We want to build a small welding robot for track repair crews. They fill sunken rail ends and wheel burns by hand, on their knees, and the beads come out uneven. It should clamp to the rail, carry the torch over the damage by itself, and roll on to the next spot with one person pushing. We'd sell about 30 a year and need to build it for €9,000. We have a general machine and fabrication shop, with moulders, foundries, forgers, extruders, printers, platers and electronics assemblers within reach.

Track is 60E1: 172 mm high, head 72 mm wide, 1507 mm between rail centres. Never connect the two rails electrically, or the signals go red. From one clamped position it covers 350 mm along and 100 mm across, with 3 kg of torch and lead drag, and returns at 20 mm/s or better. The welder sets height over 80 mm and tilt 25° each way. It carries its own 1.6 mm flux-cored wire on an S300 spool (300 x 103 mm, bore from 50.5 mm, 16 kg) and feeds up to 15 m/min. Their welding source gives 250 A through a 35 mm² lead.

Power is 230 V, 250 W at most. It works in rain, so IP23. Aim for 31 kg without wire. Keep the body under 500 mm long, not counting wheels, wire or handle, so the welder can reach over it. Nothing powered may trap a finger with more than 150 N, and one stop button must kill the drives and the arc. Crews will put 10 kg of hand tools on it and lean on the handle with 200 N, so plan for both.

The designer's answer:

**Standing on one rail**

The laden machine is about 54 kg: some 35 kg of hardware, 16 kg of wire and 3 kg at the torch. It has to roll, then stand still while it welds. A carriage with flanged wheels on both rails would stand well, but it needs two more steel wheels at about 1.5 kg each and a stiff frame across 1.5 m. The mass limit rules that out. I put two wheels in tandem on the damaged rail, 467 mm apart, and a light outrigger on the other.

Each wheel has one fixed flange and one on a sliding cup. A hand knob closes the cup on the head, and a spring opens it by up to 21 mm. Both flange faces are coned 3° to suit the head's flanks. Closing the knob also draws the roller against a laminate washer, so the clamp is the brake and its force bypasses the ball bearings.

The wheel overhangs its chassis leg. With 550 N on one wheel and 55 mm from rail centre to boss, the 16 mm stem sees 550 × 55 / 402 = 75 MPa in bending, on top of about 85 MPa from the tightened nut. The M12 thread under the nut sees about 200 MPa. Hardened and tempered 420 stainless yields at 500 MPa or more, which leaves room for knocks. The chassis is three folded 3 mm aluminium channels, welded, with spacers between the cheeks.

The outrigger is sized by the person leaning. 200 N at a grip 702 mm above the rail gives 140 N m, or 93 N at the far rail. A 40 x 40 x 2 aluminium tube, free for 1137 mm, bends 9 mm. A 30 mm tube of the same wall would bend 22 mm. An acetal roller at its end keeps the rails apart electrically, and laminate bushes round the wheel stems make a second barrier. The tool tray clamps onto this tube. 10 kg there puts only about 8 MPa into it.

**Reaching 350 mm out of a 500 mm body**

The cross slide could hang at the end of a long arm, but then its motor and screw sit in the spatter and load the arm. I keep both axes in the body: the Y stage carries the X stage, and only a plain arm comes out. The price is a slot 196 mm wide, which a moving shutter, strip brushes and a wiper have to close.

The arm hangs from a size 15 profile rail 413 mm long. One carriage, 61.4 mm long, leaves the stroke. Two would be stiffer, but even a body at the 500 mm limit gives a rail of about 461 mm, and 461 − 2 × 61.4 = 338 mm. So there is one carriage, and its 100 N m rating has to do. The torch post is 510 mm from its middle, so it bears 196 N there. I expect about 50 N, payload and holder together.

The arm is 40 x 20 x 1.5 stainless tube. At 50 N and 480 mm it sags 0.8 mm; aluminium of the same section would sag 2.3 mm. An acetal guide at the slot supports and scrapes it, with play so that it doesn't fight the rail.

The Y stage runs on two hardened 16 mm rods 212 mm apart. With the arm out, the front rod carries 50 × 727 / 212 = 171 N from the torch, on two ball bushes rated 890 N each.

Both axes use the same 36 mm gearmotor and 1:1 belt on a 12 x 4 lead screw, which helps the price and the spares shelf. At 420 rpm that is 28 mm/s. The full 0.45 N m would give 2π × 0.45 / 0.004 × 0.3 = 212 N, too much for a finger, and both axes can trap one. On Y the arm guide can close on the end of the slot. On X, with the arm in and the torch tilted fully back, the torch's top end comes within about 20 mm of the front panel. So a resistor holds each motor to 0.53 A, or 0.2 N m. I estimate 100 N with a dry screw and 145 N with a greased one. On a slope of 1 in 10, the ten kilograms on Y need 10 N and the 6 kg of arm and torch on X need 6 N, plus the drag of the leads.

**Wire, current and heat**

The spool sits in a case behind the body. Pushing wire from there to the torch would mean over two metres of liner, so the feeder goes on the handle and pushes through only 1.2 m. Its grooved roll has a 29 mm root: 200 rpm gives 18 m/min, and 1.5 N m gives 103 N. The wire is live, so the feed plate, inlet block and roll hub are phenolic laminate, and inside the feeder the 250 A passes only through a brass sleeve, the outlet block and their lugs. At the torch a glass-filled PPS sleeve insulates the copper tube from its holder.

Height is an M8 screw lifting a ram through 100 mm. Tilt is a hub with a pin in an arc groove, 30° each way, locked by a star knob.

**Making thirty**

An injection mould for a 444 x 340 mm case might cost €40,000, over €1,300 a machine in the first year. The case is therefore vacuum-formed ABS, with an aluminium back plate inside so that plastic carries no spool. The body is two 6 mm side plates, laser cut and then milled for the rod seats, held apart by floor bars milled to length. Panels are folded 5052 sheet. The spool hub, the wire rolls' guard and the control box are sintered PA12, which needs no tool. Motors, guides, screws, knobs, latches and sockets are bought.

Motor and switch leads are clipped to the floor and the beam. Those of the X stage cross to the shelf in a conduit that rolls in a flat loop of 49 mm radius.

The X stage is built on the bench and slides onto the Y rods before the far plate closes the body. The shelf, panels, wheels, handle and cover follow, then the case, torch, feeder, control box and outrigger. For service the Y belt goes in through a bearing cap's hole, the case lifts off four studs once its thumb screw and the wire liner are off, and the outrigger pulls out after one knob.

**Check against the brief**

- Rolling on with one person pushing: missed on a gradient, for want of a brake; on the level to be tested.
- Coverage 350 x 100 mm: drawn as exactly that from buffer to buffer, so any tolerance can miss it. Thinner buffers must give it room.
- 3 kg at the torch: the carriage takes it, 50 N against 196 N. Whether the tilt knob holds the pull of the leads, up to 30 × 0.175 = 5.3 N m, is to be tested.
- Return speed: met, set to 25 mm/s of the 28 that the motors reach.
- Height: met, 100 mm.
- Tilt: the holder gives 30° each way, but with the arm in and the torch tilted back the wire conduit can rub on the front panel; to be tested.
- Wire: the S300 spool fits, and the roll reaches 18 m/min; feeding at that speed through the bent conduit is to be tested.
- 250 A through 35 mm² leads: heating to be tested.
- 230 V, 250 W: met. The motor limits add up to 4.2 A at 27 V, 112 W. Allowing 20 W for the boards, that is 132 / 0.85 = 155 W from the mains at 85% efficiency.
- Body length: met, about 452 mm over the shutter's screws. The axle bosses below it span 499 mm.
- Mass: missed. I estimate 34.9 kg with outrigger, tray and a spare hub. Case and outrigger come off for lifting. May it weigh that, plus what the catch, the brake and the motor cover named here add, if it is lifted in parts? The buyer must say.
- Finger force: X and Y to be tested, at 145 N estimated, and so is whether X still moves the arm against its leads. At the wire rolls: met, by a guard. A spring set to 90 N presses them together with 90 × 56 / 22 = 229 N, so the guard fills the room round them. Its pocket is 29 mm wide for an upper roll of 22, which leaves (29 − 22) / 2 = 3.5 mm on each side, too little for a finger.
- Stop button: two contacts open two relays in series, which cut the drives and the arc; to be tested.
- Rails kept apart: by acetal and laminate; resistance to be tested wet.
- IP23: to be tested. The slot is the likely leak. The feed motor, its encoder and its plug stand in the open and need a cover. The index pin's four holes would let rain through the far side plate, so a thin sheet, bedded in silicone, closes them from inside.
- Tools: met for the outrigger tube, at about 40 MPa with someone leaning too, where 6061-T6 yields at 240; tray to be tested.
- Leaning: toward the outrigger, its tube takes it with 9 mm of bend, or 10 mm with the handle upright. Leaning the other way is missed: it can lift the roller, and only weight and the wheel clamps resist. The outrigger's end needs an insulating catch on the far rail, standing and rolling; how it passes the fishplates has to be worked out. Leaning along the rail puts up to 200 × 0.517 = 103 N m on the handle's toothed discs. It also tips the machine with 140 N m. Weight midway between the wheels would hold 530 × 0.234 = 124 N m, and the spool hangs behind them, so the clamps' grip on the head has to be worked out. All three are to be tested.
- €9,000: not costed; the parts must be priced before release. Shared axis drives, bought guides and the absence of injection moulds and castings serve it.

The hand clamps are the only brake, so with them open 54 kg, or 64 kg with the tools, can run away on a gradient. The wheels need a brake that a spring closes and a lever at the grip holds open, insulated so that it doesn't bridge the laminate between wheels and frame. Where it grips the wheels, and how the lever reaches it from a handle that folds, have to be worked out; its hold on wet rail is to be tested. The welding cable has only about 10 mm to spare at full reach. It must get longer, and the bends of its slack with the arm in be worked out again.

The model below still lacks the catch, the brake, the feed motor's cover, the thinner buffers and the longer welding cable. All five must be in before its release; the mass waits for the buyer's answer.

design.py (build123d, millimetres) builds the pieces and their assembly, and ends with product, the parts list, where each made piece names the folder of its shop programs. Its other words: bodies: what moves as one, the first standing still; joins: how the copies of a body hold; joints: a tree, each at 0 in the pose drawn; stops: copies that meet at the end of a range; couples: gears, screws, belts and cables; followers: pushed along until they touch; springs: their two ends; cables: drawn only; order: each copy with the way it comes from, and how far; show: about six seconds of the product at work; stands: false if it is held, hung or bolted down; mounted: what a wall, door or bench holds; bends: pressed aside as the other moves; carries: the load of its use; yearly: how many are made in a year; spec: the ratings, loads, sizes and flows of such a product; drives: what moves each axis; tools: tool points with their payload; unit: two parts of one bought reducer or screw. Part 1 of 5:

FILE: design.py
"""A portable robot that rebuilds rail heads by arc welding.

It clamps to one rail with two flanged wheels and leans on the other by an outrigger. Inside the body the Y stage
carries the X stage, whose arm moves the torch over 350 x 100 mm. x runs along the rail, the torch is at -x.
"""

import math
from collections import defaultdict
from contextlib import contextmanager

from build123d import *


X, Y, Z = Vector(1, 0, 0), Vector(0, 1, 0), Vector(0, 0, 1)
LOW = (Align.CENTER, Align.CENTER, Align.MIN)
PITCH = {2.5: 0.45, 3: 0.5, 4: 0.7, 5: 0.8, 6: 1, 8: 1.25, 10: 1.5, 12: 1.75}
CLEAR = {2.5: 2.9, 3: 3.4, 4: 4.5, 5: 5.5, 6: 6.6, 8: 9, 10: 11}
PIN_HOLE = 7.97  # reamed for pins of 8 to be pressed in
DOWEL, DOWEL_L, DOWEL_TIGHT, DOWEL_FREE = 4, 10, 3.97, 4.02  # locating pins, and the reamed holes that hold and that take them
LEAD_IN = 0.6  # chamfer at the mouth of a seat
CLINCH = {3: (4.2, 6.3, 1.5), 4: (5.4, 7.9, 2), 5: (6.4, 8.7, 2), 6: (8.7, 11, 4)}  # shank, body, height
BLIND_NUT_H, BLIND_NUT_THREAD = 10, 7.5  # closed clinch nuts M5, which keep the rain out of the roof's threads


def sin(a):
    return math.sin(math.radians(a))


def cos(a):
    return math.cos(math.radians(a))


def tan(a):
    return math.tan(math.radians(a))


# ---- Track: rail 60E1
RAIL_H, RAIL_HEAD, RAIL_FOOT, RAIL_CENTRES = 172, 70.6, 150, 1507  # the head's width at its top; 72 at the gauge point
RAIL_FROM, RAIL_L = -520, 1600
FLANK = 3  # slope of the head's flanks and of the wheel flanges

# ---- Wheels, about their axle, with the rail's middle at 0
AXLES = (-17, 450)
ROLLER_D, ROLLER_BORE, ROLLER_L, FLANGE_D = 38, 24, 128, 90
AXLE_Z = RAIL_H + ROLLER_D / 2
ROLLER_FROM = -41
WHEEL_BEARINGS, WHEEL_BEARING_D, WHEEL_BEARING_W = (ROLLER_FROM, 43), 28, 7  # 6902
CUP_D, CUP_L, CUP_FLANGE, CUP_END = 48, 67, 7, 4.5
TAB_WASHER_D, TAB_WASHER_T, STEM_KEYWAY = 40, 3, (4, 2)  # keyed to the stem, it keeps the cup's turning from the knob
CUP_TO = RAIL_HEAD / 2 + CUP_L
KNOB_AT = CUP_TO + TAB_WASHER_T
STEM_D, STEM_FROM, STEM_TO, STEM_THREADS = 12, -173, 178, (20, 88)
STEM_SHANK, STEM_SEAT, STEM_SHOULDER, STEM_STEPS = 16, 15, 22, (-150, -47, 86)  # in the bushes, in the bearings, and between them; where shank and shoulder begin and the seat ends
STEM_COLLAR_D, STEM_COLLAR_L, AXLE_WASHER = 38, 9, (13, 30, 6)
THRUST_BORE, THRUST_T = 29, 3  # the washer between collar and flange
WHEEL_KNOB_D, WHEEL_KNOB_H, CAP_NUT_DEPTH = 58, 37, 14.4
CUP_TRAVEL = STEM_TO - CAP_NUT_DEPTH - WHEEL_KNOB_H - KNOB_AT  # the knob backs off as far as the cap nut

# ---- Chassis: three folded channels, welded; its origin is level with its top, in the middle of its width and in the plane of the body's front face
CHASSIS_Y, CHASSIS_Z, CHASSIS_W, CHASSIS_H, CHASSIS_T = -104, 288, 92, 98, 3
KNEES, KNEE_FEET, LEG_SLOPES = (52, 325), (75, 308), (45, 30)
BOSS_D, BOSS_BORE, BOSS_L, BUSH_FLANGE, BUSH_L = 32, 20, 98, 2, 18
COLLAR_AT = CHASSIS_Y + BOSS_L / 2 + BUSH_FLANGE
SPACERS = {"front": [(23, -99), (59, -92)], "beam": [(100, -88), (191, -88), (284, -88)], "rear": [(325, -90), (406, -100)]}
CHASSIS_BOLTS = (-22, 22)

# ---- Outrigger and tray
RIGGER_X, RIGGER_Z, RIGGER, RIGGER_WALL, RIGGER_FROM, RIGGER_TO = 182, 240, 40, 2, 170, 1590
SOCKET, SOCKET_TO, SOCKET_COLLAR, SOCKET_PLAY = 45, 370, 20, 0.4  # the socket runs under the body
SOCKET_FROM = CHASSIS_Y - CHASSIS_W / 2 + CHASSIS_T
SOCKET_Z = RIGGER_Z + (SOCKET - 2 * RIGGER_WALL - RIGGER) / 2
LOCK_Y = SOCKET_TO - SOCKET_COLLAR / 2 - 4  # the star knob's stud passes the bar's top wall and bears on its floor
END_PLATE_T, FOOT_D, FOOT_L, FOOT_AXLE, FOOT_THREAD = 10, 36, 118, 120, 16
FOOT_DROP = RIGGER_Z - RAIL_H - FOOT_D / 2
TRAY_Y, TRAY_W, TRAY_L, TRAY_RIM, TRAY_FLARE = 851, 246, 518, 20, 20
TRAY_SCREWS, TRAY_DRAW = (30, 193), 0.5  # the clamps end this far short of the tray, so that the screws draw it against the smallest bar too

# ---- Body; its origin is the middle of the front edge of its underside
BODY = Pos(0, 12, CHASSIS_Z)
INNER, SIDE_T, SHEET = 162, 6, 1.5
BODY_L, BODY_H = 440, 238
ROOF = [(0, 193), (161, BODY_H), (294, BODY_H), (BODY_L, 194)]
BELLY = [(0, 45), (47, 0), (299, 0), (314, 49), (BODY_L, 74)]
BAR, BARS_X, BAR_SCREWS, BAR_FAR_SCREW = 25, (62, 284), 6, 130  # floor bars
BAR_Z = SHEET + BAR / 2
BAR_DOWELS, BAR_DOWEL_IN = [(x, BAR_Z + 7) for x in BARS_X], 3.5  # they locate the side plates
ROOF_SCREWS, COVER_SCREW_Z, SHELF_SCREW_Z = (150, 300), 204, 147
PEG_AT, PEG_D, PEG_L = (34, 174), 30, 66
REAR_T, REAR_SCREWS = 3, [(422, 178), (420, 152)]
REAR_LEDGE = 385  # the rear wall's top is folded forward to here, under the cover, and takes the case stay's screw
BLANKED, ROOF_BLANKED = [(96, 87), (92, 49), (117, 16)], (374, -148)

SOCKETS_X, SOCKETS_D, SOCKETS_Z = (120, 160, 200, 240), (20, 20, 16, 20), 105  # mains, control box, wire puller, welder; no plug fits another's socket
SLOT_Y, SLOT_Z = (-158, 38), (67, 103)  # the shutter hides its far end
LIP_SCREWS, LIP_SCREW_Z = (-40, 120), 57
BRUSH_Y, BRUSH_T, BRUSH_BACK, BRUSH_ROOT, BRUSH_FLANGE, BRUSH_STUDS = (-160, -55), 5.5, 10, 6, 10, 40  # two strip brushes close the slot on the near side of the arm
WIPER_Y, WIPER_H, WIPER_T = (-54, 159), 16, 3
SEAL_W, SEAL_T, SEAL_FROM, SEAL_TO = 8, 5, 34, 410  # foam tape under the cover's side edges
SHELF_X, SHELF_Z, GROMMET_AT, GROMMET_D = (100, 345), 158, (200, 130), 35
SUPPLY_AT, SUPPLY, SUPPLY_HOLES = (162, -42), (115, 215, 30), (25, 75)
DRIVE_BOARD_AT, DRIVE_BOARD, BOARD_EDGE, BOARD_T, STANDOFF_L = (284, 20), (100, 160), 5, 1.6, 8
EARTH_AT = (120, 110)
DRIVE_PLUGS = {"supply": (-42, 54), "X axis": (-42, 22), "Y axis": (-42, -10), "wire feed": (-42, -38), "control": (-20, 72), "welder": (20, -72),
               "X front": (-22, 59), "X rear": (-7, 59), "Y near": (8, 59), "Y far": (23, 59)}  # on the board

# ---- Y axis, in the body
Y_TRAVEL, Y_AXIS_Z, Y_RODS, Y_SCREW_X, ROD_D, ROD_SEAT = 100, 53, (51, 263), 157, 16, 3
BALL_BUSH_D, BALL_BUSH_L, COLLAR_D, COLLAR_L = 24, 30, 28, 12
SCREW_D, SCREW_LEAD, NUT_D, NUT_L, NUT_FLANGE, NUT_SCREWS = 12, 4, 18, 16, 5, 14
PULLEY_TEETH, PULLEY_L, PULLEY_HUB, BELT_TEETH, BELT_PITCH = 24, 20.2, 7.5, 80, 3
BELT_CENTRES = (BELT_TEETH - PULLEY_TEETH) * BELT_PITCH / 2
BELT_MIDDLE, PULLEY_R = (PULLEY_L + PULLEY_HUB) / 2, PULLEY_TEETH * BELT_PITCH / (2 * math.pi)
Y_BELT_SLOPE, X_BELT_SLOPE = -19.5, 3
BELT_SLACK, BELT_TAKE_UP = 5.5, 1  # a motor slides so far toward its screw to let the belt over the flanges, and so far away to tighten it
Y_MOTOR = (Y_SCREW_X + BELT_CENTRES * cos(Y_BELT_SLOPE), Y_AXIS_Z + BELT_CENTRES * sin(Y_BELT_SLOPE))
BELT_GAP = 12  # between the Y pulleys and the near plate; the belt, 9 wide, lies flat in it on its way over the flanges
PILLARS, PILLAR_L, MOTOR_PLATE_T = [(219, 53), (215, 10)], BELT_GAP + 22, 5
MOTOR_D, MOTOR_BOSS, MOTOR_PCD = 36, 22, 28
AXIS_MOTOR = dict(d=MOTOR_D, gear=33, can=57, encoder=14, boss=MOTOR_BOSS, pcd=MOTOR_PCD, screw=3, shaft=25)
Y_PULLEY_AT = BELT_GAP + PULLEY_L - INNER
CAP_D, CAP_T, CAP_SPIGOT, CAP_PCD = 55, 8, 24, 44
PULLEY_CAP_D, PULLEY_CAP_T, PULLEY_CAP_HOLE, PULLEY_CAP_PCD = 36, 5, 18, 27
SWITCH_PLATE_T, SWITCH_PLATE_SCREWS, SWITCH_L, SWITCH_GAP, BUFFER_T = 4, (-70, 50), 40, 1, 3
Y_END_PLAY, Y_SHIMS = 0.05, 0.6  # at each end of the screw; the shims are picked to leave this play

# ---- X stage; its origin is on the arm's axis, in the plane of the front face
ARM_Y, ARM_Z = -70, 373
STAGE = Pos(0, ARM_Y, ARM_Z)
X_TRAVEL = 350
ARM_W, ARM_H, ARM_WALL, ARM_FROM = 40, 20, 1.5, -88
CARRIAGE_X, CARRIAGE_L, CARRIAGE_W, CARRIAGE_T, CARRIAGE_RIB, CARRIAGE_SCREWS = 366, 59, 39, 6, 2, 13
CARRIAGE_ROOM = 0.2  # the guide block is pushed against the near rib and screwed down; the far rib stands so far off it
ARM_BLOCK, ARM_DOWELS, ARM_DOWEL_IN = (34, 13), (-23, 23), 5.5  # the block clamps the tube's top wall from corner to corner; ribs and dowels take a side load on the torch
CARRIAGE_MID, ARM_TO = CARRIAGE_X + CARRIAGE_L / 2, CARRIAGE_X + CARRIAGE_L
GUIDE_W, GUIDE_H, GUIDE_RAIL_L, GUIDE_PITCH, GUIDE_HOLES = 15, 28, 413, 60, 7  # size 15 to ISO 12090; its 100 N m bear 195 N at the torch
GUIDE_RAIL_H, GUIDE_SINK, GUIDE_GAP, GUIDE_BLOCK, GUIDE_CAPS, GUIDE_THREAD = 15, 5.3, 4.3, (39.4, 34), 61.4, 5
BEAM_X, BEAM_Y, BEAM_T = (13, 428), (-18, 84), 10
BEAM_Z = ARM_H / 2 + CARRIAGE_T + GUIDE_H
BEAM_WINDOWS = [(70, 135), (179, 244), (282, 352)]
RAIL_SCREWS = [sum(BEAM_X) / 2 + GUIDE_PITCH * (k - GUIDE_HOLES // 2) for k in range(GUIDE_HOLES)]
X_SCREW = (42, 4)
X_MOTOR = (X_SCREW[0] + BELT_CENTRES * cos(X_BELT_SLOPE), X_SCREW[1] + BELT_CENTRES * sin(X_BELT_SLOPE))
ROD_DROP = CHASSIS_Z + Y_AXIS_Z - ARM_Z
SADDLE, SADDLE_Y, POST_Y, SADDLE_SCREWS, NUT_BLOCK_SCREWS = 32, (12, 124), 74, 6, 10
SADDLE_SHOULDER, SADDLE_REBATE, SADDLE_DOWELS = 2, 5, [(-12, POST_Y - 6), (12, POST_Y + 6)]
NOSE_DOWELS, DRIVE_DOWELS, RAIL_DOWELS, RAIL_DOWEL_PROUD = (12, 60), (42, 62), (40, 400), 3  # the rail is pressed against its two before it is screwed down
NOSE_X, NOSE_SCREWS, END_STOP_T, END_SCREWS = 4, (-9, POST_Y), 8, (-9, 9)
DRIVE_X, DRIVE_T, DRIVE_Y, DRIVE_SCREWS, RETAINER_SCREWS = 394, 13, (23, 100), (30, POST_Y), 12
BRACKET_T, BRACKET_W, BRACKET_SPAN, BRACKET_SCREWS = 4, 36, (24, 103), (30, 50)  # of the X motor, measured along its belt from the screw
X_PULLEY_AT = DRIVE_X + DRIVE_T + 6.5
X_SWITCHES = (26, 372)
SCRAPER_T, SCRAPER_Y, SCRAPER_H, SCRAPER_SCREWS, SHUTTER_SCREWS = 12, (-25, 68), 16, [(30, -8), (60, -8)], [(32, 8), (58, 8)]
SHUTTER_Y, SHUTTER_T, SHUTTER_FLANGES, SHUTTER_GAP = (-22, 250), 2.5, 80, 0.9  # its flanges begin beyond the brushes, and run this close to the panel
PLUG_L, PLUG_SCREWS, PLUG_PLAY = 30, (9, 22), 0.8  # the screws draw the plug onto the tube's floor, clear of its seam

# ---- Leads in the body: each P-clip as the diameter that it holds, and x and y of that
P_CLIP_W, P_CLIP_T, P_CLIP_LEGS, P_CLIP_REACH, CLIP_STUD = 10, 1.2, 2.6, 8, (4, 12)  # the screw stands this far beside the lead
LOOP_D, LOOP_X, LOOP_TURN = 12, (272, 174), -120  # the X leads follow the Y stroke in a corrugated conduit, which rolls in a flat loop of R 49 between beam and shelf
ON_FLOOR = {"near": (3, 120, -70), "middle": (3, 120, 40), "motor": (5, 236, 54), "bundle": (8, 200, 100)}
UNDER_Y_SCREW = {"far": (3, 150, 76)}
ON_BEAM = {"bundle": (8, LOOP_X[0], 76), "conduit": (LOOP_D, LOOP_X[0], 40)}
ON_SHELF = {"conduit": (LOOP_D, LOOP_X[1], 56), "bundle": (8, LOOP_X[1], 74)}
ON_EDGE = {"front": 85, "middle": 200, "rear": 335}  # x of the clips for the switch leads on the beam's far edge

# ---- Torch holder, on the X stage
POST_AT, LEVER_AT, BLOCK_X, BLOCK_Y, BLOCK_Z = (-114, 15), (-106, -25), (-134, -92), (-42, 42), (-10, 20)
TONGUE_Y, COLUMN_D, COLUMN_BORE, COLUMN_SEAT, COLUMN_L = -8, 25, 19, 10, 152
COLUMN_TOP = BLOCK_Z[1] - COLUMN_SEAT + COLUMN_L
LIFT, RAM_D, RAM_BORE, RAM_L, RAM_SEAT, RAM_NUT = (-53, 47), 17.95, 10, 164, 8, (12, 12, 6)  # ram and screw
TILT_Z, HUB_D, HUB_Y, HEAD_L, HUB_SPIGOT = -83, 44, (-17, 45), 56, (20, 5)
KEYWAY_DEPTH, TONGUE_X, LUG_SEAT = 2.5, LEVER_AT[0] - 14, 2
KEY_D, KEY_POINT, KEY_L, KEY_CLEAR = 4, 3, 20, 0.3  # the dog point of an M6 screw keys the ram; a nut locks it clear of the keyway's floor
TILT_RANGE, TILT_PIN, TILT_PIN_R, TILT_GROOVE = 60, 5, 16, 5  # a pin in an arc groove ends the tilt
HUB_RELIEF, HUB_SCREW = (38, 0.5), 5  # hub and head bear on their rims; a set screw enters a seat in the ram
HUB_FLAT, HUB_FLAT_W = 15, 8  # the flat on which the set screw's hole starts: how far from the axis and how wide
TORCH_OFFSET, TORCH_TILT, TORCH_D, TORCH_BORE, TORCH_Z, SLEEVE_D, TIP_L = 31, 3, 18, 6, (-44, 135), 24, 20
CONNECTOR_D, CONNECTOR_L, CONNECTOR_SEAT, CONNECTOR_SCREW = 22, 50, 10, 26
SLEEVE_FROM, SLEEVE_SLIT, SLIT_FROM, TIP_THREAD, LUG_PALM = -32, 2, -14, 9, 2.5
FERRULE_D = 28

# ---- Handle; its origin is the middle of the pivot line
PIVOT_AT, PIVOT_D, HANDLE_D, HANDLE_WALL, HANDLE_R = (391, 156), 13, 22, 2, 44
HANDLE = BODY * Pos(PIVOT_AT[0], 0, PIVOT_AT[1])
LUG_LEAN, LUG_L, LUG_TAIL, LUG_T, INDEX_R = 26, 46, 18.5, 14, 28
ROSETTE_D, ROSETTE_T, ROSETTE_TEETH, ROSETTE_PCD = 40, 3.5, 72, 27  # on each side the lever draws a pair of toothed discs together, one pinned to the plate and one to the lug
ROSETTE_PIN, ROSETTE_PIN_L, ROSETTE_PIN_IN = 5, 10, 3.3
LUG_Y = INNER + SIDE_T + 2 * ROSETTE_T + LUG_T / 2
HANDLE_KINKS, HANDLE_HALF, HANDLE_TOP = (86, 175), 230, (-288, 430)
HANDLE_FOLD, PLUNGER_THREAD, PLUNGER_TRAVEL = 50.9, 20, 6  # folded, it lies on its peg
STOP_T, STOP_PIN_AT = 15, (412, 187)  # the block that the upright handle leans on
INDEX_AT = [LUG_LEAN + teeth * 360 / ROSETTE_TEETH for teeth in (-5, 0, 6, 10)]  # the plunger finds these: carry, weld, stowed clear of the post, and folded
BRACE_D, BRACE_WALL, BRACE_R, BRACE_FROM, BRACE_TOP, BRACE_HALF = 20, 1.5, 60, 190, (-91, 362), 200
GRIP_D, GRIP_Y, GRIP_BAND = 30, (-104, 176), 26

# ---- Wire puller; its origin is where the rolls nip the wire, which leaves toward -x
PULLER_SLOPE, WIRE_D = 25, 1.6
PULLER = Pos(330, 30, 915) * Rot(0, -PULLER_SLOPE, 0)
FEED_PLATE_Y, FEED_PLATE_T = 12, 8
FEED_MOTOR = dict(d=42, gear=36, can=66, encoder=14, boss=25, pcd=35, screw=4, shaft=32)
FEED_ROLL_D, FEED_ROLL_BORE, FEED_ROLL_W, FEED_GROOVE, FEED_HUB, FEED_HUB_D = 30, 18, 10, 0.5, 13, 30  # rolls and arm
DRIVE_PIN, DRIVE_PIN_L, DRIVE_PIN_R = 2.5, 8, 11.8  # it turns the roll, which is a slip fit on its hub
FEED_ROLL_Z, IDLER_Z = FEED_GROOVE - (FEED_ROLL_D + WIRE_D) / 2, (22 + WIRE_D) / 2
PRESSURE_PIVOT, PRESSURE_TOP, PRESSURE_SPRING, PRESSURE_OPEN = (-22, 26), 30, 18, 100.7
PIVOT_FLANGE_Y, PIVOT_FLANGE_T, PIVOT_SEAT = 4.3, 2, 4  # the pressure arm's bush is bolted into a seat in the feed plate
SWING_AT, SWING_BOLT_L, SWING_EYE, SWING_OPEN = (34, 4.5, 13), 55, (12, 6), 80  # the tensioner swings off the arm and keeps its setting
SHOE_D, SHOE_T, SHOE_SLEEVE, SHOE_L, FORK_SLOT, TENSION_KNOB = 12, 2.5, 7, 7.5, 7.3, (20, 14)
OUTLET_X, OUTLET_SCREWS, OUTLET_LUG = (-72, -32), [(-65, 9), (-39, 9)], (-52, 9)
INLET_X, INLET_TOP, INLET_SCREWS = (20, 44), 20, [(26, -9), (38, -9)]
GUARD_X, GUARD_Y, GUARD_FOOT, GUARD_GAP = (-31, 19.5), (-17, 3.5), 6, 3.5  # between outlet and inlet block; the gap is that round the upper roll
GUIDE_NOSE, GUIDE_L, GUIDE_SPIGOT, GUIDE_BORE, GUIDE_MOUTHS = 9, 42, 11, 2.8, (4.4, 5)
FUNNEL = 30  # half the angle of every step that the wire's end meets
GUIDE_D = 8.04  # pressed into bores of 8
NIPPLE_L, NIPPLE_THREAD = 36, (14, 12)  # M14 x 1, for the conduit's union nut
TAIL_LUG, TAIL_LUG_SLOPE, TAIL_SOCKET_AT, TAIL_SOCKET_L, TAIL_LEAN = (-52, -9), 45, (380, 55, 834), 68, 7  # the welding source plugs into a tail that hangs from the puller
TERMINAL_D, TERMINAL_L, TAIL_D, TAIL_CLAMP_AT, TAIL_CLAMP, TAIL_CLAMP_SCREWS = 14, FEED_PLATE_T + 0.5, 11, 64, (14, 32, 13), 11
MOUNT = HANDLE * Pos(BRACE_TOP[0], 2, BRACE_TOP[1])
MOUNT_W, MOUNT_L, MOUNT_H, MOUNT_CAP, MOUNT_CLAMP, MOUNT_SCREWS = 44, 56, 50, 18, (16, 16), [(-12, 36), (12, 36)]

# ---- Spool case; shell and lid have their origin in the middle of the rim
CASE_LEAN, CASE_H, CASE_W, CASE_R, CASE_EDGE, CASE_T, CASE_DRAFT = 6, 340, 444, 38, 18, 4, 3
SHELL_DEPTH, SHELL_BAND, LID_DEPTH, LID_BAND, BAND_STEP = 112, 34, 55, 20, 3
RIM_BEAD = (7, 3)  # along both ends of shell and lid: how wide and how high
CASE_FOOT = (441, 57, 255)
SHELL = Pos(CASE_FOOT) * Rot(0, CASE_LEAN, 0) * Pos(SHELL_DEPTH, 0, CASE_H / 2) * Rot(0, -90, 0)
LID_OPEN, LID_T, RIVET_HOLE = 86.2, 3.8, 4.1  # the lid's formed wall is 3.5 to 4.1; the rivets draw keepers and hinge leaves down onto it
HINGES_Y, HINGE_RIVETS, HINGE_PIN, LATCHES_Y, LATCH_RIVETS = (-120, 120), (11, 20), (-0.5, 3.5), (-140, -4), (76, 17)
KEEPER_RIVETS, CASE_HANDLE_SCREWS, LEAF_T, STRAP_PIN = (10, 17), (17, 72), 2, (-12, 6.5)
BACK_PLATE, BACK_T, BACK_RIVETS = (284, 392), 4, (132, 186)
YOKE_W, YOKE_R, YOKE_END, YOKE_SPACER = 190, 12, 6, (5.3, 15, BAND_STEP)  # the back plate bends under the top wall, and the handle is screwed to it
WEDGES_Y, WEDGE_Z, WEDGE_W, WEDGE_SCREWS, WEDGE_FLOOR, WEDGE_TAPS = (-72, 108), (96, 190), 28, (150, 178), 10, (116, 164)
CASE_GAP = 3  # the formed wall may be so much thicker: studs and stay bear on the back plate, through holes in the shell
STUD_FOOT, STUD_NECK, STUD_HEAD, KEYHOLE_LIFT = (18, CASE_T + CASE_GAP), 10, (15, 2.5), 11  # the case hangs on four studs by keyholes
STUD_L = STUD_FOOT[1] + BACK_T + 0.4
STAY_Y, STAY_T, STAY_W, STAY_FOOT, STAY_UP, STAY_BOSS = 17, 3, 30, 396, 128, 28
LINER_AT = (56, 135)  # in the top wall, where the wire leaves the spool in a straight line
SPINDLE_D, SPINDLE_L, SPINDLE_FOOT, BARREL_D = 20, 83, 8, 50
BRAKE_STUD, BRAKE_STUD_L, BRAKE_THREAD, BRAKE_FLAT, BRAKE_WASHER = 10, 41, 26, 3.8, (30, 2)  # the flat keys the washer, so that the hub can't turn the brake's nut
SPOOL_BORE, SPOOL_D, SPOOL_W, SPOOL_PIN_R = 50.5, 300, 103, 44.5  # S300 to ISO 544, at its least bore and greatest width
HUB_FLANGE, HUB_POCKET, HUB_NOSE, HUB_CORE, HUB_NOSE_L = 4, 34, 48, 45, 14  # hub and adapter have the same pocket for the brake and the same thread for the keeper
HUB_PITCH, HUB_CREST, HUB_FLANK, HUB_PLAY = 4, 1.4, 20, 0.6  # a trapezoid thread, coarse enough to be sintered
KEEPER_D, KEEPER_T, KEEPER_BOSS, KEEPER_H = 130, 3, 58, 12
ADAPTER_AT, ADAPTER_D, ADAPTER_H, ADAPTER_WALL, ADAPTER_SPOKES = (-22, 144), 100, 100, 2.5, 8

# ---- Control box and cage; each has its origin in the middle of its own underside
CAGE_AT = (278, -5)
CAGE = BODY * Pos(*CAGE_AT, BODY_H)
CAGE_W, CAGE_L, CAGE_H, CAGE_R, CAGE_TUBE, CAGE_WALL = 174, 290, 140, 45, 16, 1.5
CAGE_POST, CAGE_POSTS_Y, STRAP_Z, STRAP_T, BOX_SCREWS = 10, 90, 29, 4, 20
BOX = CAGE * Pos(0, 0, STRAP_Z + STRAP_T)
BOX_W, BOX_L, BOX_H, BOX_T, BOX_LID_T, BOX_CORNER = 130, 220, 100, 3, 2, 6
BOX_BOARD, BOX_BOARD_Z, GASKET_T = (80, 130), 12, 1.5
BOX_RIM = BOX_H - 0.8 * GASKET_T  # the lid squeezes its gasket by a fifth
CONTROL_PLUGS = {"drive": (17, -57), "stop": (-18, -33), "start": (-18, -14), "reset": (-18, -52), "memory": (-18, 28), "display": (31, -24), "keypad": (31, 18)}  # on the board
FACE_Y, FACE_Z, FACE_T = (-74, 58), (10, 90), 4
FACE_SCREWS = [(y, z) for y in (FACE_Y[0] + 6, FACE_Y[1] - 6) for z in (FACE_Z[0] + 6, FACE_Z[1] - 6)]
MEMORY_AT, BUTTONS_AT, STOP_AT, BOX_SOCKET_AT = (28, 60), [(-14, 58), (-50, 72)], (-36, 32), (40, 24)
DISPLAY_Y, DISPLAY_HOLES, KEYPAD_Y = -52, (37.5, 15.5), 35
CLIP_SCREW_X, CLIP_W, CLIP_SEAT, CLIP_RELIEF = 170, 18, 14, 1
CLIP_Y = CAGE_POSTS_Y - (CAGE_POST + CLIP_W) / 2 - 0.5  # beside the posts, which locate the cage across the body
HOOK_SCREW_X, HOOK_SCREWS, HOOK_W, HOOK_FOOT = 338, 8, 30, 8  # the hook for the cage's rear tube


# ============================================================ features that many pieces share

def aim(point, way, x=None):
    """A place whose z axis points the given way."""
    way = Vector(way)
    return Plane(Vector(point), x_dir=Vector(x) if x else (X if abs(way.X) < 0.7 else Y).cross(way).cross(-way), z_dir=way).location


def spot(place, point=(0, 0, 0)):
    return (place * Pos(point)).position


def heading(place, way=Z):
    return spot(place, way) - spot(place)


def corners(x, y):
    return [(sx * x, sy * y) for sx in (-1, 1) for sy in (-1, 1)]


def circle(pcd, count, start=0, about=(0, 0)):
    return [(about[0] + pcd / 2 * cos(start + 360 * k / count), about[1] + pcd / 2 * sin(start + 360 * k / count)) for k in range(count)]


def slab(x, y, z, mode=Mode.ADD):
    """A block between two values on each axis."""
    with Locations((min(x), min(y), min(z))):
        Box(abs(x[1] - x[0]), abs(y[1] - y[0]), abs(z[1] - z[0]), align=Align.MIN, mode=mode)


def rods(d, points, along, length, mode=Mode.ADD):
    with Locations(*[aim(p, along) for p in points]):
        Cylinder(d / 2, length, align=LOW, mode=mode)


def holes(d, points, along, depth):
    rods(d, points, along, depth, Mode.SUBTRACT)


def blind_taps(d, points, along, depth):
    """Threads to a depth, with the core hole three pitches deeper."""
    holes(d, points, along, depth)
    holes(round(d - PITCH[d], 1), points, along, depth + 3 * PITCH[d])


def counterbores(screw, points, along, depth):
    holes(CLEAR[screw], points, along, depth)
    holes({4: 8, 5: 10}[screw], points, along, screw + 0.4)


def countersinks(screw, points, along, depth, sunk=0):
    """Seats for ISO 10642 heads."""
    holes(CLEAR[screw], points, along, depth)
    rim = 1.12 * screw + sunk
    with Locations(*[aim(p, along) for p in points]):
        Cone(rim, CLEAR[screw] / 2, rim - CLEAR[screw] / 2, align=LOW, mode=Mode.SUBTRACT)


def fit_bores(d, points, along, depth):
    """Bores that take a bearing, bush or shaft, each with its lead-in."""
    holes(d, points, along, depth)
    with Locations(*[aim(p, along) for p in points]):
        Cone(d / 2 + LEAD_IN, d / 2, LEAD_IN, align=LOW, mode=Mode.SUBTRACT)


def slots(width, ends, plane, depth):
    """Slots between pairs of centres in the plane."""
    with BuildSketch(plane) as face:
        for a, b in ends:
            SlotCenterPoint((Vector(a) + Vector(b)) / 2, b, width)
    extrude(face.sketch, depth, dir=plane.z_dir, mode=Mode.SUBTRACT)


def turned(profile, mode=Mode.ADD):
    """Revolves an outline of (diameter, z) about z; a third number chamfers that corner."""
    points = []
    for k, (d, z, *edge) in enumerate(profile):
        here = Vector(d / 2, z)
        beside = [Vector(p[0] / 2, p[1]) for p in (profile[k - 1], profile[(k + 1) % len(profile)])]
        points += [here + (p - here).normalized() * edge[0] for p in beside] if edge else [here]
    with BuildSketch(Plane.XZ) as section:
        Polygon(*points, align=None)
    revolve(section.sketch, Axis.Z, mode=mode)


def plate(outline, plane, thickness, radius=0, mode=Mode.ADD):
    """Extrudes an outline along the plane's normal."""
    with BuildSketch(plane) as face:
        Polygon(*outline, align=None)
        if radius:
            fillet(face.vertices(), radius)
    extrude(face.sketch, thickness, dir=plane.z_dir, mode=mode)


def rounded(width, height, radius, plane, thickness, at=((0, 0),), mode=Mode.ADD):
    with BuildSketch(plane) as face:
        with Locations(*at):
            RectangleRounded(width, height, radius)
    extrude(face.sketch, thickness, dir=plane.z_dir, mode=mode)


def folded(line, t, plane, length, inside=None):
    """Sheet of thickness t to the left of a line in the plane, bent with an inside radius of t unless one is given."""
    line, inside = [Vector(p) for p in line], inside or t
    runs = [(b - a).normalized() for a, b in zip(line, line[1:])]
    lefts = [Z.cross(run) for run in runs]
    back = [p + (m + n) * (t / (1 + m.dot(n))) for p, m, n in zip(line, lefts[:1] + lefts, lefts + lefts[-1:])]
    with BuildSketch(plane) as section:
        Polygon(*line, *back[::-1], align=None)
        for k in range(1, len(line) - 1):
            turns_left = runs[k - 1].cross(runs[k]).Z > 0
            for corner, radius in ((line[k], inside + t * turns_left), (back[k], inside + t * (not turns_left))):
                fillet(section.vertices().sort_by_distance(corner)[0], radius)
    extrude(section.sketch, length, dir=plane.z_dir)


def tube(points, radius, d, wall):
    """A tube bent round the corners of a line."""
    with BuildLine(mode=Mode.PRIVATE) as line:
        FilletPolyline(*points, radius=radius)
    with BuildSketch(Plane(points[0], z_dir=Vector(points[1]) - Vector(points[0]))) as section:
        Circle(d / 2)
        Circle(d / 2 - wall, mode=Mode.SUBTRACT)
    sweep(section.sketch, line.wire())


def side(y):
    """The plane of the side view (x right, z up) at y; it is extruded toward -y."""
    return Plane.XZ.offset(-y)


def across(x):
    """The plane across the rail (y right, z up) at x; it is extruded toward +x."""
    return Plane.YZ.offset(x)


def level(z):
    return Plane.XY.offset(z)


def on_side(y, points):
    return [(x, y, z) for x, z, *_ in points]


def on_end(x, points):
    return [(x, y, z) for y, z in points]


def on_level(z, points):
    return [(x, y, z) for x, y in points]


def clip_screws(clips):
    return [spot(seat, (d / 2 + P_CLIP_REACH, 0, 0)) for d, seat in clips.values()]


# A clip's seat has z out of the face that it lies on, and x toward its screw
FLOOR_CLIPS = {name: (d, aim((x, y, SHEET), Z, way)) for clips, way in ((ON_FLOOR, -X), (UNDER_Y_SCREW, Y)) for name, (d, x, y) in clips.items()}
SHELF_CLIPS = {name: (d, aim((x, y, SHELF_Z), -Z, X)) for name, (d, x, y) in ON_SHELF.items()}
BEAM_CLIPS = {name: (d, aim((x, y, BEAM_Z + BEAM_T), Z, -X if d == LOOP_D else X)) for name, (d, x, y) in ON_BEAM.items()}
EDGE_CLIPS = {name: (3, aim((x, BEAM_Y[1], BEAM_Z + BEAM_T / 2 - 3 / 2 - P_CLIP_REACH), Y, Z)) for name, x in ON_EDGE.items()}


# ============================================================ chassis and wheels

def knee(k):
    """Where the cheeks of the beam and of leg k begin to meet, under their bends."""
    return Vector(KNEES[k] + (1 - 2 * k) * 2 * CHASSIS_T * tan(LEG_SLOPES[k] / 2), -2 * CHASSIS_T)


def channel(start, end, cheek, spacers):
    """A channel whose bends run from start to end, with cheeks of the given outline."""
    run = Vector(end.X - start.X, 0, end.Y - start.Y)
    with BuildSketch(Plane((start.X, 0, start.Y), x_dir=Y, z_dir=run)) as web:
        with Locations((0, 2 * CHASSIS_T)):
            RectangleRounded(CHASSIS_W, 20, 2 * CHASSIS_T, align=(Align.CENTER, Align.MAX))
        with Locations((0, CHASSIS_T)):
            RectangleRounded(CHASSIS_W - 2 * CHASSIS_T, 20, CHASSIS_T, align=(Align.CENTER, Align.MAX), mode=Mode.SUBTRACT)
        Rectangle(2 * CHASSIS_W, 40, align=(Align.CENTER, Align.MAX), mode=Mode.SUBTRACT)
    extrude(web.sketch, run.length, dir=run.normalized())
    for y in (CHASSIS_W / 2, CHASSIS_T - CHASSIS_W / 2):
        plate(cheek, side(y), CHASSIS_T)
    holes(CLEAR[4], on_side(-CHASSIS_W / 2, spacers), Y, CHASSIS_W)


def make_chassis_beam():
    with BuildPart() as beam:
        channel(knee(0), knee(1), [knee(0), knee(1), (KNEE_FEET[1], -CHASSIS_H), (KNEE_FEET[0], -CHASSIS_H)], SPACERS["beam"])
        holes(CLEAR[8], [(x, y, 0) for x in BARS_X for y in CHASSIS_BOLTS], -Z, CHASSIS_T)
        half, z = (SOCKET + SOCKET_PLAY) / 2, SOCKET_Z - CHASSIS_Z
        slab((RIGGER_X - half, RIGGER_X + half), (0, CHASSIS_W), (z - half, z + half), Mode.SUBTRACT)
    return beam.part


def leg(k):
    out = 2 * k - 1
    down, axle = Vector(out * cos(LEG_SLOPES[k]), -sin(LEG_SLOPES[k])), Vector(AXLES[k], AXLE_Z - CHASSIS_Z)
    toe = knee(k) + down * ((axle - knee(k)).dot(down) - 11)
    with BuildPart() as part:
        cheek = [knee(k), toe, axle, axle + Vector(-2 * out, -19), (KNEE_FEET[k], -CHASSIS_H)]
        channel(*((knee(k), toe) if k else (toe, knee(k))), cheek, SPACERS["rear" if k else "front"])
        holes(BOSS_D, [(axle.X, -CHASSIS_W, axle.Y)], Y, 2 * CHASSIS_W)
    return part.part


def make_front_leg():
    return leg(0)


def make_rear_leg():
    return leg(1)


def make_axle_boss():
    with BuildPart() as boss:
        turned([(BOSS_BORE, 0, 0.5), (BOSS_D, 0, 1), (BOSS_D, BOSS_L, 1), (BOSS_BORE, BOSS_L, 0.5)])
    return boss.part


def make_chassis_spacer():
    length = CHASSIS_W - 2 * CHASSIS_T
    with BuildPart() as spacer:
        turned([(0, 0), (10, 0, 0.5), (10, length, 0.5), (0, length)])
        blind_taps(4, [(0, 0, 0)], Z, 10)
        blind_taps(4, [(0, 0, length)], -Z, 10)
    return spacer.part


def make_insulating_bush():  # keeps welding current out of the bearings
    bore, flange = STEM_SHANK + 0.05, BOSS_D - 1
    with BuildPart() as bush:
        turned([(bore, -BUSH_FLANGE, 0.3), (flange, -BUSH_FLANGE, 0.3), (flange, 0), (BOSS_BORE - 0.05, 0), (BOSS_BORE - 0.05, BUSH_L, 0.5), (bore, BUSH_L)])
    return bush.part


def make_wheel_stem(stock=0):  # hardened and tempered; the cap nut, at 40 N m, draws its shoulder into the collar, and its nose stands 0.5 clear of the bearing's inner ring
    length, (width, depth) = STEM_TO - STEM_FROM, STEM_KEYWAY
    start, shoulder, end, nose = [y - STEM_FROM for y in (*STEM_STEPS, ROLLER_FROM - 0.5)]
    shank, seat = STEM_SHANK + stock, STEM_SEAT + stock
    with BuildPart() as stem:
        turned([(0, 0), (STEM_D, 0, 1.2), (STEM_D, start), (shank, start, 1 + stock / 2), (shank, shoulder), (STEM_SHOULDER, shoulder), (STEM_SHOULDER, nose - 2), (STEM_SHOULDER - 4, nose),
                (seat, nose), (seat, end, 1 + stock / 2), (STEM_D, end), (STEM_D, length, 1.2), (0, length)])
        slots(width, [((0, length - STEM_THREADS[1]), (0, length + width))], across(STEM_D / 2 - depth), depth)  # the keyway runs the length of the knob's thread
    return stem.part


def make_stem_collar():  # spreads the pull of the stem's shoulder over the bush, and carries the thrust washer
    spigot, floor, bore, recess = STEM_COLLAR_L + THRUST_T / 2, STEM_STEPS[1] - COLLAR_AT, STEM_SHANK + 0.05, STEM_SHOULDER + 0.3
    with BuildPart() as collar:
        turned([(bore, 0), (STEM_COLLAR_D, 0, 0.5), (STEM_COLLAR_D, STEM_COLLAR_L, 0.5), (THRUST_BORE - 0.2, STEM_COLLAR_L), (THRUST_BORE - 0.2, spigot, 0.3),
                (recess, spigot), (recess, floor), (bore, floor, 0.4)])
    return collar.part


def make_thrust_washer():  # the roller's flange bears on it, so that the clamp brakes the wheel and its force goes past the bearing
    with BuildPart() as washer:
        turned([(THRUST_BORE, 0), (STEM_COLLAR_D, 0), (STEM_COLLAR_D, THRUST_T), (THRUST_BORE, THRUST_T)])
    return washer.part


def make_tab_washer():
    width, depth = STEM_KEYWAY
    with BuildPart() as washer:
        Cylinder(TAB_WASHER_D / 2, TAB_WASHER_T, align=LOW)
        holes(STEM_D + 0.3, [(0, 0, 0)], Z, TAB_WASHER_T)
        slab((STEM_D / 2 - depth + 0.3, STEM_D), (0.15 - width / 2, width / 2 - 0.15), (0, TAB_WASHER_T))
    return washer.part


def make_wheel_roller():
    root, rise = -RAIL_HEAD / 2, (FLANGE_D - ROLLER_D) / 2 * tan(FLANK)
    end, (near, far), seat = ROLLER_FROM + ROLLER_L, WHEEL_BEARINGS, WHEEL_BEARING_D
    with BuildPart() as roller:
        turned([(seat, near, 0.3), (FLANGE_D, near, 0.5), (FLANGE_D, root - rise, 0.5), (ROLLER_D, root), (ROLLER_D, end, 1),
                (seat, end, 0.5), (seat, far), (ROLLER_BORE, far), (ROLLER_BORE, near + WHEEL_BEARING_W), (seat, near + WHEEL_BEARING_W)])
    return roller.part


def make_wheel_cup():
    bore = ROLLER_D + 0.1
    with BuildPart() as cup:
        turned([(bore, (bore - ROLLER_D) / 2 * tan(FLANK), 0.5), (FLANGE_D, (FLANGE_D - ROLLER_D) / 2 * tan(FLANK), 0.5), (FLANGE_D, CUP_FLANGE, 0.5), (CUP_D, CUP_FLANGE),
                (CUP_D, CUP_L, 1), (12.4, CUP_L), (12.4, CUP_L - CUP_END), (bore, CUP_L - CUP_END)])
    return cup.part


WHEEL_SPRING = dict(wire=1.6, outer=19, active_coils=8, free_length=76, fitted_length=CUP_TO - CUP_END - WHEEL_BEARINGS[1] - WHEEL_BEARING_W)
FEED_SPRING = dict(wire=1.6, outer=10, active_coils=6, free_length=23, fitted_length=PRESSURE_SPRING)
BRAKE_SPRING = dict(wire=1.6, outer=14, active_coils=4.5, free_length=27, fitted_length=20)


def coil(spring):
    with BuildPart() as part:
        Cylinder(spring["outer"] / 2, spring["fitted_length"], align=LOW)
        Cylinder(spring["outer"] / 2 - spring["wire"], spring["fitted_length"], align=LOW, mode=Mode.SUBTRACT)
    return part.part


def make_wheel_spring():
    return coil(WHEEL_SPRING)


def make_pressure_spring():
    return coil(FEED_SPRING)


def make_brake_spring():
    return coil(BRAKE_SPRING)


# ============================================================ outrigger

def square_tube(size, length):
    slab((-size / 2, size / 2), (0, length), (-size / 2, size / 2))
    bore = size / 2 - RIGGER_WALL
    slab((-bore, bore), (0, length), (-bore, bore), Mode.SUBTRACT)


def make_outrigger_socket():
    with BuildPart() as socket:
        square_tube(SOCKET, SOCKET_TO - SOCKET_FROM)
        holes(CLEAR[8], [(0, LOCK_Y - SOCKET_FROM, SOCKET / 2)], -Z, RIGGER_WALL)
    return socket.part


def make_socket_collar():
    half = (SOCKET + SOCKET_PLAY) / 2
    with BuildPart() as collar:
        plate([(-34, -34), (34, -34), (34, 40), (-34, 40)], side(SOCKET_COLLAR / 2), SOCKET_COLLAR, 4)
        slab((-half, half), (-SOCKET_COLLAR, SOCKET_COLLAR), (-half, half), Mode.SUBTRACT)
        holes(8, [(0, 0, 40)], -Z, 40)
    return collar.part


def make_outrigger():
    with BuildPart() as bar:
        square_tube(RIGGER, RIGGER_TO - RIGGER_FROM)
        holes(CLEAR[8], [(0, LOCK_Y - RIGGER_FROM, RIGGER / 2)], -Z, RIGGER_WALL)
    return bar.part


def make_outrigger_end():
    with BuildPart() as end:
        plate([(-23, 25), (23, 25), (23, -25), (14, -FOOT_DROP - 14), (-14, -FOOT_DROP - 14), (-23, -25)], side(END_PLATE_T), END_PLATE_T, 3)
        holes(10, [(0, 0, -FOOT_DROP)], Y, END_PLATE_T)
    return end.part


def make_outrigger_roller():  # insulates the two rails from each other
    with BuildPart() as roller:
        turned([(12.3, 0, 0.5), (FOOT_D, 0, 1.5), (FOOT_D, FOOT_L, 1.5), (12.3, FOOT_L, 0.5)])
    return roller.part


def make_tray():
    out, up = TRAY_RIM * sin(TRAY_FLARE), TRAY_RIM * cos(TRAY_FLARE)
    w, l, short = TRAY_W / 2, TRAY_L / 2, 3.5
    with BuildPart() as tray:
        folded([(-w - out, up), (-w, 0), (w, 0), (w + out, up)], SHEET, side(l - short), TRAY_L - 2 * short)
        folded([(-l - out, up), (-l, 0), (l, 0), (l + out, up)], SHEET, across(short - w), TRAY_W - 2 * short)
        holes(CLEAR[5], on_level(0, corners(*TRAY_SCREWS)), Z, SHEET)
    return tray.part


def make_tray_clamp():
    top = RIGGER + 8 - TRAY_DRAW
    with BuildPart() as clamp:
        rounded(2 * TRAY_SCREWS[0] + 14, 14, 3, Plane.XY, top)
        slab((-RIGGER / 2 - 0.2, RIGGER / 2 + 0.2), (-7, 7), (8, top), Mode.SUBTRACT)
        blind_taps(5, [(x, 0, top) for x in (-TRAY_SCREWS[0], TRAY_SCREWS[0])], -Z, 12)
    return clamp.part


# ============================================================ body

BAR_ENDS = [(x + dx, BAR_Z) for x in BARS_X for dx in (-BAR_SCREWS, BAR_SCREWS)]
SHEET_SCREWS = [(x, z) for z in (SHELF_SCREW_Z, COVER_SCREW_Z) for x in ROOF_SCREWS]
CAP_SCREWS = circle(CAP_PCD, 4, 0, (Y_SCREW_X, Y_AXIS_Z))
PULLEY_CAP_SCREWS = circle(PULLEY_CAP_PCD, 2, 0, Y_MOTOR)
Y_MOTOR_SCREWS = circle(MOTOR_PCD, 4, 45, Y_MOTOR)
PLATE_PINS = circle(ROSETTE_PCD, 4, 0, PIVOT_AT)


def side_plate(out):
    """What both side plates share; the inner face lies at y = 0 and out is the way of the outer one."""
    plate(ROOF + BELLY[::-1], side(max(out, 0) * SIDE_T), SIDE_T, 2)
    holes(CLEAR[5], on_side(0, BAR_ENDS + REAR_SCREWS + [(x, Y_AXIS_Z) for x in Y_RODS]), Y * out, SIDE_T)
    fit_bores(ROD_D + 0.05, [(x, 0, Y_AXIS_Z) for x in Y_RODS], Y * out, ROD_SEAT)
    holes(DOWEL_FREE, on_side(0, BAR_DOWELS), Y * out, BAR_DOWEL_IN + 0.8)
    holes(CAP_SPIGOT, [(Y_SCREW_X, 0, Y_AXIS_Z)], Y * out, SIDE_T)
    holes(4, on_side(0, CAP_SCREWS), Y * out, SIDE_T)
    holes(CLEAR[6], on_side(0, [PEG_AT]), Y * out, SIDE_T)
    holes(PIVOT_D, on_side(0, [PIVOT_AT]), Y * out, SIDE_T)
    holes(ROSETTE_PIN - 0.03, on_side(0, PLATE_PINS), Y * out, SIDE_T)
    countersinks(5, on_side(out * SIDE_T, SHEET_SCREWS), Y * -out, SIDE_T)


def make_near_plate():
    with BuildPart() as part:
        side_plate(-1)
        holes(CLEAR[5], on_side(0, PILLARS), -Y, SIDE_T)
        holes(PULLEY_CAP_HOLE, on_side(0, [Y_MOTOR]), -Y, SIDE_T)
        holes(3, on_side(0, PULLEY_CAP_SCREWS), -Y, SIDE_T)
        holes(5, on_side(0, BLANKED), -Y, SIDE_T)

    return part.part


def make_far_plate():
    with BuildPart() as part:
        side_plate(1)
        for x, d in zip(SOCKETS_X, SOCKETS_D):
            holes(d, [(x, 0, SOCKETS_Z)], Y, SIDE_T)  # threads of 1.5 pitch
        holes(6.2, [(PIVOT_AT[0] - INDEX_R * sin(a), 0, PIVOT_AT[1] + INDEX_R * cos(a)) for a in INDEX_AT], Y, SIDE_T)
        holes(PIN_HOLE, on_side(0, [STOP_PIN_AT]), Y, SIDE_T)
    return part.part


def make_index_cover():  # keeps the rain out of the index pin's holes
    with BuildPart() as cover:
        with BuildSketch():
            SlotArc(CenterArc((0, 0), INDEX_R, 90 + INDEX_AT[0], INDEX_AT[-1] - INDEX_AT[0]), 16)
        extrude(amount=SHEET)
    return cover.part


CHASSIS_BOLTS_Y = [CHASSIS_Y - BODY.position.Y + y for y in CHASSIS_BOLTS]


def make_floor_bar():
    with BuildPart() as bar:
        slab((-BAR / 2, BAR / 2), (-INNER, INNER), (0, BAR))
        for end in (-1, 1):
            blind_taps(5, [(x, end * INNER, BAR / 2) for x in (-BAR_SCREWS, BAR_SCREWS)], Y * -end, 12)
            holes(DOWEL_TIGHT, [(0, end * INNER, BAR_DOWELS[0][1] - SHEET)], Y * -end, DOWEL_L - BAR_DOWEL_IN + 1.5)
        holes(8, [(0, y, 0) for y in CHASSIS_BOLTS_Y], Z, BAR)
        blind_taps(5, [(0, BAR_FAR_SCREW, 0)], Z, 12)
        blind_taps(5, [(BAR / 2, y, BAR / 2) for y in SWITCH_PLATE_SCREWS], -X, 10)
    return bar.part

def make_floor_pan():
    with BuildPart() as pan:
        folded([(SHEET, SLOT_Z[0] - 1), (SHEET, BELLY[0][1] - SHEET), *BELLY[1:]], SHEET, side(INNER - 0.2), 2 * INNER - 0.4)
        holes(CLEAR[8], [(x, y, 0) for x in BARS_X for y in CHASSIS_BOLTS_Y], Z, SHEET)
        holes(CLEAR[5], [(x, BAR_FAR_SCREW, 0) for x in BARS_X], Z, SHEET)
        holes(CLINCH[4][0], [(SHEET, y, LIP_SCREW_Z) for y in LIP_SCREWS], X, SHEET)
        holes(CLIP_STUD[0], clip_screws(FLOOR_CLIPS), -Z, SHEET)
    return pan.part


SLOT_MID, SLOT_HALF = sum(SLOT_Z) / 2, (SLOT_Z[1] - SLOT_Z[0]) / 2
BRUSH_STUD_Z = SLOT_HALF + BRUSH_BACK + BRUSH_FLANGE / 2
BRUSH_BOLTS = [(sum(BRUSH_Y) / 2 + y, SLOT_MID + z) for y, z in corners(BRUSH_STUDS, BRUSH_STUD_Z)]


def make_front_panel():
    top, ear, bend = ROOF[0][1] - 2, 158, 2 * SHEET
    with BuildPart() as panel:
        slab((0, SHEET), (-INNER + 0.2, INNER - 0.2), (BELLY[0][1] + 1, ear - 2))
        slab((0, SHEET), (-INNER + bend + 1, INNER - bend - 1), (ear - 2, ear))
        folded([(48, INNER), (0, INNER), (0, -INNER), (48, -INNER)], SHEET, level(ear), top - ear)
        rounded(SLOT_Y[1] - SLOT_Y[0], 2 * SLOT_HALF, 1, across(0), SHEET, [(sum(SLOT_Y) / 2, SLOT_MID)], Mode.SUBTRACT)
        holes(CLEAR[4], [(0, y, LIP_SCREW_Z) for y in LIP_SCREWS], X, SHEET)
        holes(3, on_end(0, BRUSH_BOLTS), X, SHEET)  # for clinch studs, which are flush inside, where the stage passes
        holes(CLINCH[6][0], on_side(-INNER, [PEG_AT]), Y, 2 * INNER)
    return panel.part


def make_slot_wiper():  # its lower edge lies on the shutter
    with BuildPart() as wiper:
        rounded(WIPER_Y[1] - WIPER_Y[0], WIPER_H, 2, across(-WIPER_T), WIPER_T, [(sum(WIPER_Y) / 2, WIPER_H / 2)])
    return wiper.part


SUPPLY_SCREWS = [(SUPPLY_AT[0] + x, SUPPLY_AT[1] + y) for x, y in corners(*SUPPLY_HOLES)]
DRIVE_BOARD_HOLES = corners(DRIVE_BOARD[0] / 2 - BOARD_EDGE, DRIVE_BOARD[1] / 2 - BOARD_EDGE)
DRIVE_BOARD_POSTS = [(DRIVE_BOARD_AT[0] + x, DRIVE_BOARD_AT[1] + y) for x, y in DRIVE_BOARD_HOLES]


def make_shelf():
    top, low = SHELF_Z + SHEET, SHELF_SCREW_Z - 10
    with BuildPart() as shelf:
        folded([(INNER, low), (INNER, top), (-INNER, top), (-INNER, low)], SHEET, across(SHELF_X[0]), SHELF_X[1] - SHELF_X[0])
        holes(CLINCH[5][0], [(x, -INNER, SHELF_SCREW_Z) for x in ROOF_SCREWS], Y, 2 * INNER)
        holes(CLEAR[4], on_level(SHELF_Z, SUPPLY_SCREWS + [EARTH_AT]), Z, SHEET)
        holes(4.2, on_level(SHELF_Z, DRIVE_BOARD_POSTS), Z, SHEET)
        holes(GROMMET_D, on_level(SHELF_Z, [GROMMET_AT]), Z, SHEET)
        holes(CLIP_STUD[0], clip_screws(SHELF_CLIPS), Z, SHEET)
    return shelf.part


REAR_SLOPE = math.degrees(math.atan2(ROOF[2][1] - ROOF[3][1], ROOF[3][0] - ROOF[2][0]))
FRONT_SLOPE = math.degrees(math.atan2(ROOF[1][1] - ROOF[0][1], ROOF[1][0] - ROOF[0][0]))
COVER_NECK = (ROOF[1][0] + 6, ROOF[2][0] - 6)


def on_rear_slope(x, y=0):
    return Pos(x, y, BODY_H - (x - ROOF[2][0]) * tan(REAR_SLOPE)) * Rot(0, REAR_SLOPE, 0)


STAY_SEAT = on_rear_slope(STAY_FOOT, STAY_Y)
CLIP_SEATS = [Pos(CLIP_SCREW_X, CAGE_AT[1] + y, BODY_H) for y in (-CLIP_Y, CLIP_Y)]
HOOK_SEATS = [on_rear_slope(HOOK_SCREW_X, CAGE_AT[1] + y) for y in (-HOOK_SCREWS, HOOK_SCREWS)]
SPARE_SEAT = on_rear_slope(*ROOF_BLANKED)
ROOF_NUTS = [*CLIP_SEATS, *HOOK_SEATS, SPARE_SEAT]
WEDGE_BOLTS = [(y, z) for y in WEDGES_Y for z in WEDGE_SCREWS]


def make_rear_wall():
    bottom, top, half = BELLY[-1][1] + 2, ROOF[-1][1] - 2, INNER - 3 * REAR_T
    ledge = [(x, on_rear_slope(x).position.Z - SHEET / cos(REAR_SLOPE)) for x in (BODY_L, REAR_LEDGE)]
    root = top - 2.5 * REAR_T
    with BuildPart() as wall:
        folded([(BODY_L - 29, -INNER), (BODY_L, -INNER), (BODY_L, INNER), (BODY_L - 29, INNER)], REAR_T, level(bottom), top - bottom)
        slab((BODY_L - 2.5 * REAR_T, BODY_L), (-INNER, INNER), (root, top), Mode.SUBTRACT)  # bend reliefs
        folded([(BODY_L, root), *ledge], REAR_T, side(half), 2 * half)
        holes(CLINCH[5][0], on_side(-INNER, REAR_SCREWS), Y, 2 * INNER)
        holes(CLINCH[5][0], on_end(BODY_L, WEDGE_BOLTS), -X, REAR_T)
        holes(CLINCH[5][0], [spot(STAY_SEAT)], -heading(STAY_SEAT), SHEET + REAR_T + 1)
    return wall.part


def make_cover():
    neck, ears, edge = COVER_NECK, (ROOF_SCREWS[0] - 12, ROOF_SCREWS[1] + 12), INNER - 2 * SHEET - 1
    with BuildPart() as cover:
        folded(ROOF[::-1], SHEET, side(INNER - 0.2), 2 * INNER - 0.4)
        for y in (-1, 1):
            slab((neck[0] - 2, neck[1] + 2), (y * edge, y * INNER), (BODY_H - SHEET, BODY_H), Mode.SUBTRACT)  # bend reliefs
            slab(ears, (y * INNER, y * (INNER - SHEET)), (COVER_SCREW_Z - 10, COVER_SCREW_Z + 10))
        folded([(INNER, COVER_SCREW_Z), (INNER, BODY_H), (-INNER, BODY_H), (-INNER, COVER_SCREW_Z)], SHEET, across(neck[0]), neck[1] - neck[0])
        holes(CLINCH[5][0], [(x, -INNER, COVER_SCREW_Z) for x in ROOF_SCREWS], Y, 2 * INNER)
        for seat in ROOF_NUTS:
            holes(CLINCH[5][0], [spot(seat, Z)], -heading(seat), SHEET + 2)
        holes(CLEAR[5], [spot(STAY_SEAT, Z)], -heading(STAY_SEAT), SHEET + 2)
    return cover.part


def make_rest_peg():  # the folded handle lies on it
    with BuildPart() as peg:
        turned([(CLEAR[6], 0), (PEG_D, 0, 0.5), (PEG_D, PEG_L, 1.5), (CLEAR[6], PEG_L)])
    return peg.part


def board(size, screw_holes):
    with BuildPart() as part:
        rounded(*size, 2, Plane.XY, BOARD_T)
        holes(3.2, on_level(0, screw_holes), Z, BOARD_T)
    return part.part


def make_drive_board():
    return board(DRIVE_BOARD, DRIVE_BOARD_HOLES)


# ============================================================ Y axis

def make_bearing_cap():
    with BuildPart() as cap:
        turned([(0, CAP_T), (CAP_D, CAP_T, 1), (CAP_D, 0), (CAP_SPIGOT - 0.03, 0), (CAP_SPIGOT - 0.03, -SIDE_T, 0.5), (19, -SIDE_T, 0.5), (19, Y_SHIMS), (15, Y_SHIMS), (15, 2), (0, 2)])
        holes(CLEAR[4], on_level(0, circle(CAP_PCD, 4)), Z, CAP_T)
    return cap.part


def make_pulley_cap():
    with BuildPart() as cap:
        turned([(0, PULLEY_CAP_T), (PULLEY_CAP_D, PULLEY_CAP_T, 1), (PULLEY_CAP_D, 0), (PULLEY_CAP_HOLE - 0.3, 0), (PULLEY_CAP_HOLE - 0.3, -4, 0.5), (0, -4)])
        holes(CLEAR[3], on_level(0, circle(PULLEY_CAP_PCD, 2)), Z, PULLEY_CAP_T)
    return cap.part


def belt_slots(screws, slope):
    """The ends of the slots in which a motor's plate slides along its belt."""
    return [[Vector(screw) + Vector(cos(slope), sin(slope)) * s for s in (-BELT_TAKE_UP, BELT_SLACK)] for screw in screws]


def make_motor_plate():
    with BuildPart() as part:
        plate([(206, 2.5), (256, 2.5), (256, 38), (234, 61), (210, 61)], side(MOTOR_PLATE_T), MOTOR_PLATE_T, 3)
        holes(MOTOR_BOSS + 0.25, on_side(0, [Y_MOTOR]), Y, MOTOR_PLATE_T)
        holes(CLEAR[3], on_side(0, Y_MOTOR_SCREWS), Y, MOTOR_PLATE_T)
        slots(CLEAR[5], belt_slots(PILLARS, Y_BELT_SLOPE), side(MOTOR_PLATE_T), MOTOR_PLATE_T)
    return part.part


def make_motor_pillar():
    with BuildPart() as pillar:
        turned([(0, 0), (10, 0, 0.3), (10, PILLAR_L, 0.3), (0, PILLAR_L)])
        blind_taps(5, [(0, 0, 0)], Z, 12)
        blind_taps(5, [(0, 0, PILLAR_L)], -Z, 12)
    return pillar.part


Y_STOPS = [ARM_Y - BODY.position.Y + SADDLE_Y[k] + (2 * k - 1) * Y_TRAVEL / 2 for k in (0, 1)]
Y_SWITCHES = [Y_STOPS[0] + 5, Y_STOPS[1] - 5]


def make_switch_plate():
    a, b = Y_SWITCHES
    with BuildPart() as part:
        outline = [(a - 11, 5), (b + 11, 5), (b + 11, 63), (b - 11, 63), (b - 11, 24), (a + 11, 24), (a + 11, 63), (a - 11, 63)]
        plate(outline, across(0), SWITCH_PLATE_T, 3)
        holes(8, [(0, y, Y_AXIS_Z) for y in Y_SWITCHES], X, SWITCH_PLATE_T)  # M8 x 1
        holes(CLEAR[5], [(0, y, BAR_Z) for y in SWITCH_PLATE_SCREWS], X, SWITCH_PLATE_T)
    return part.part
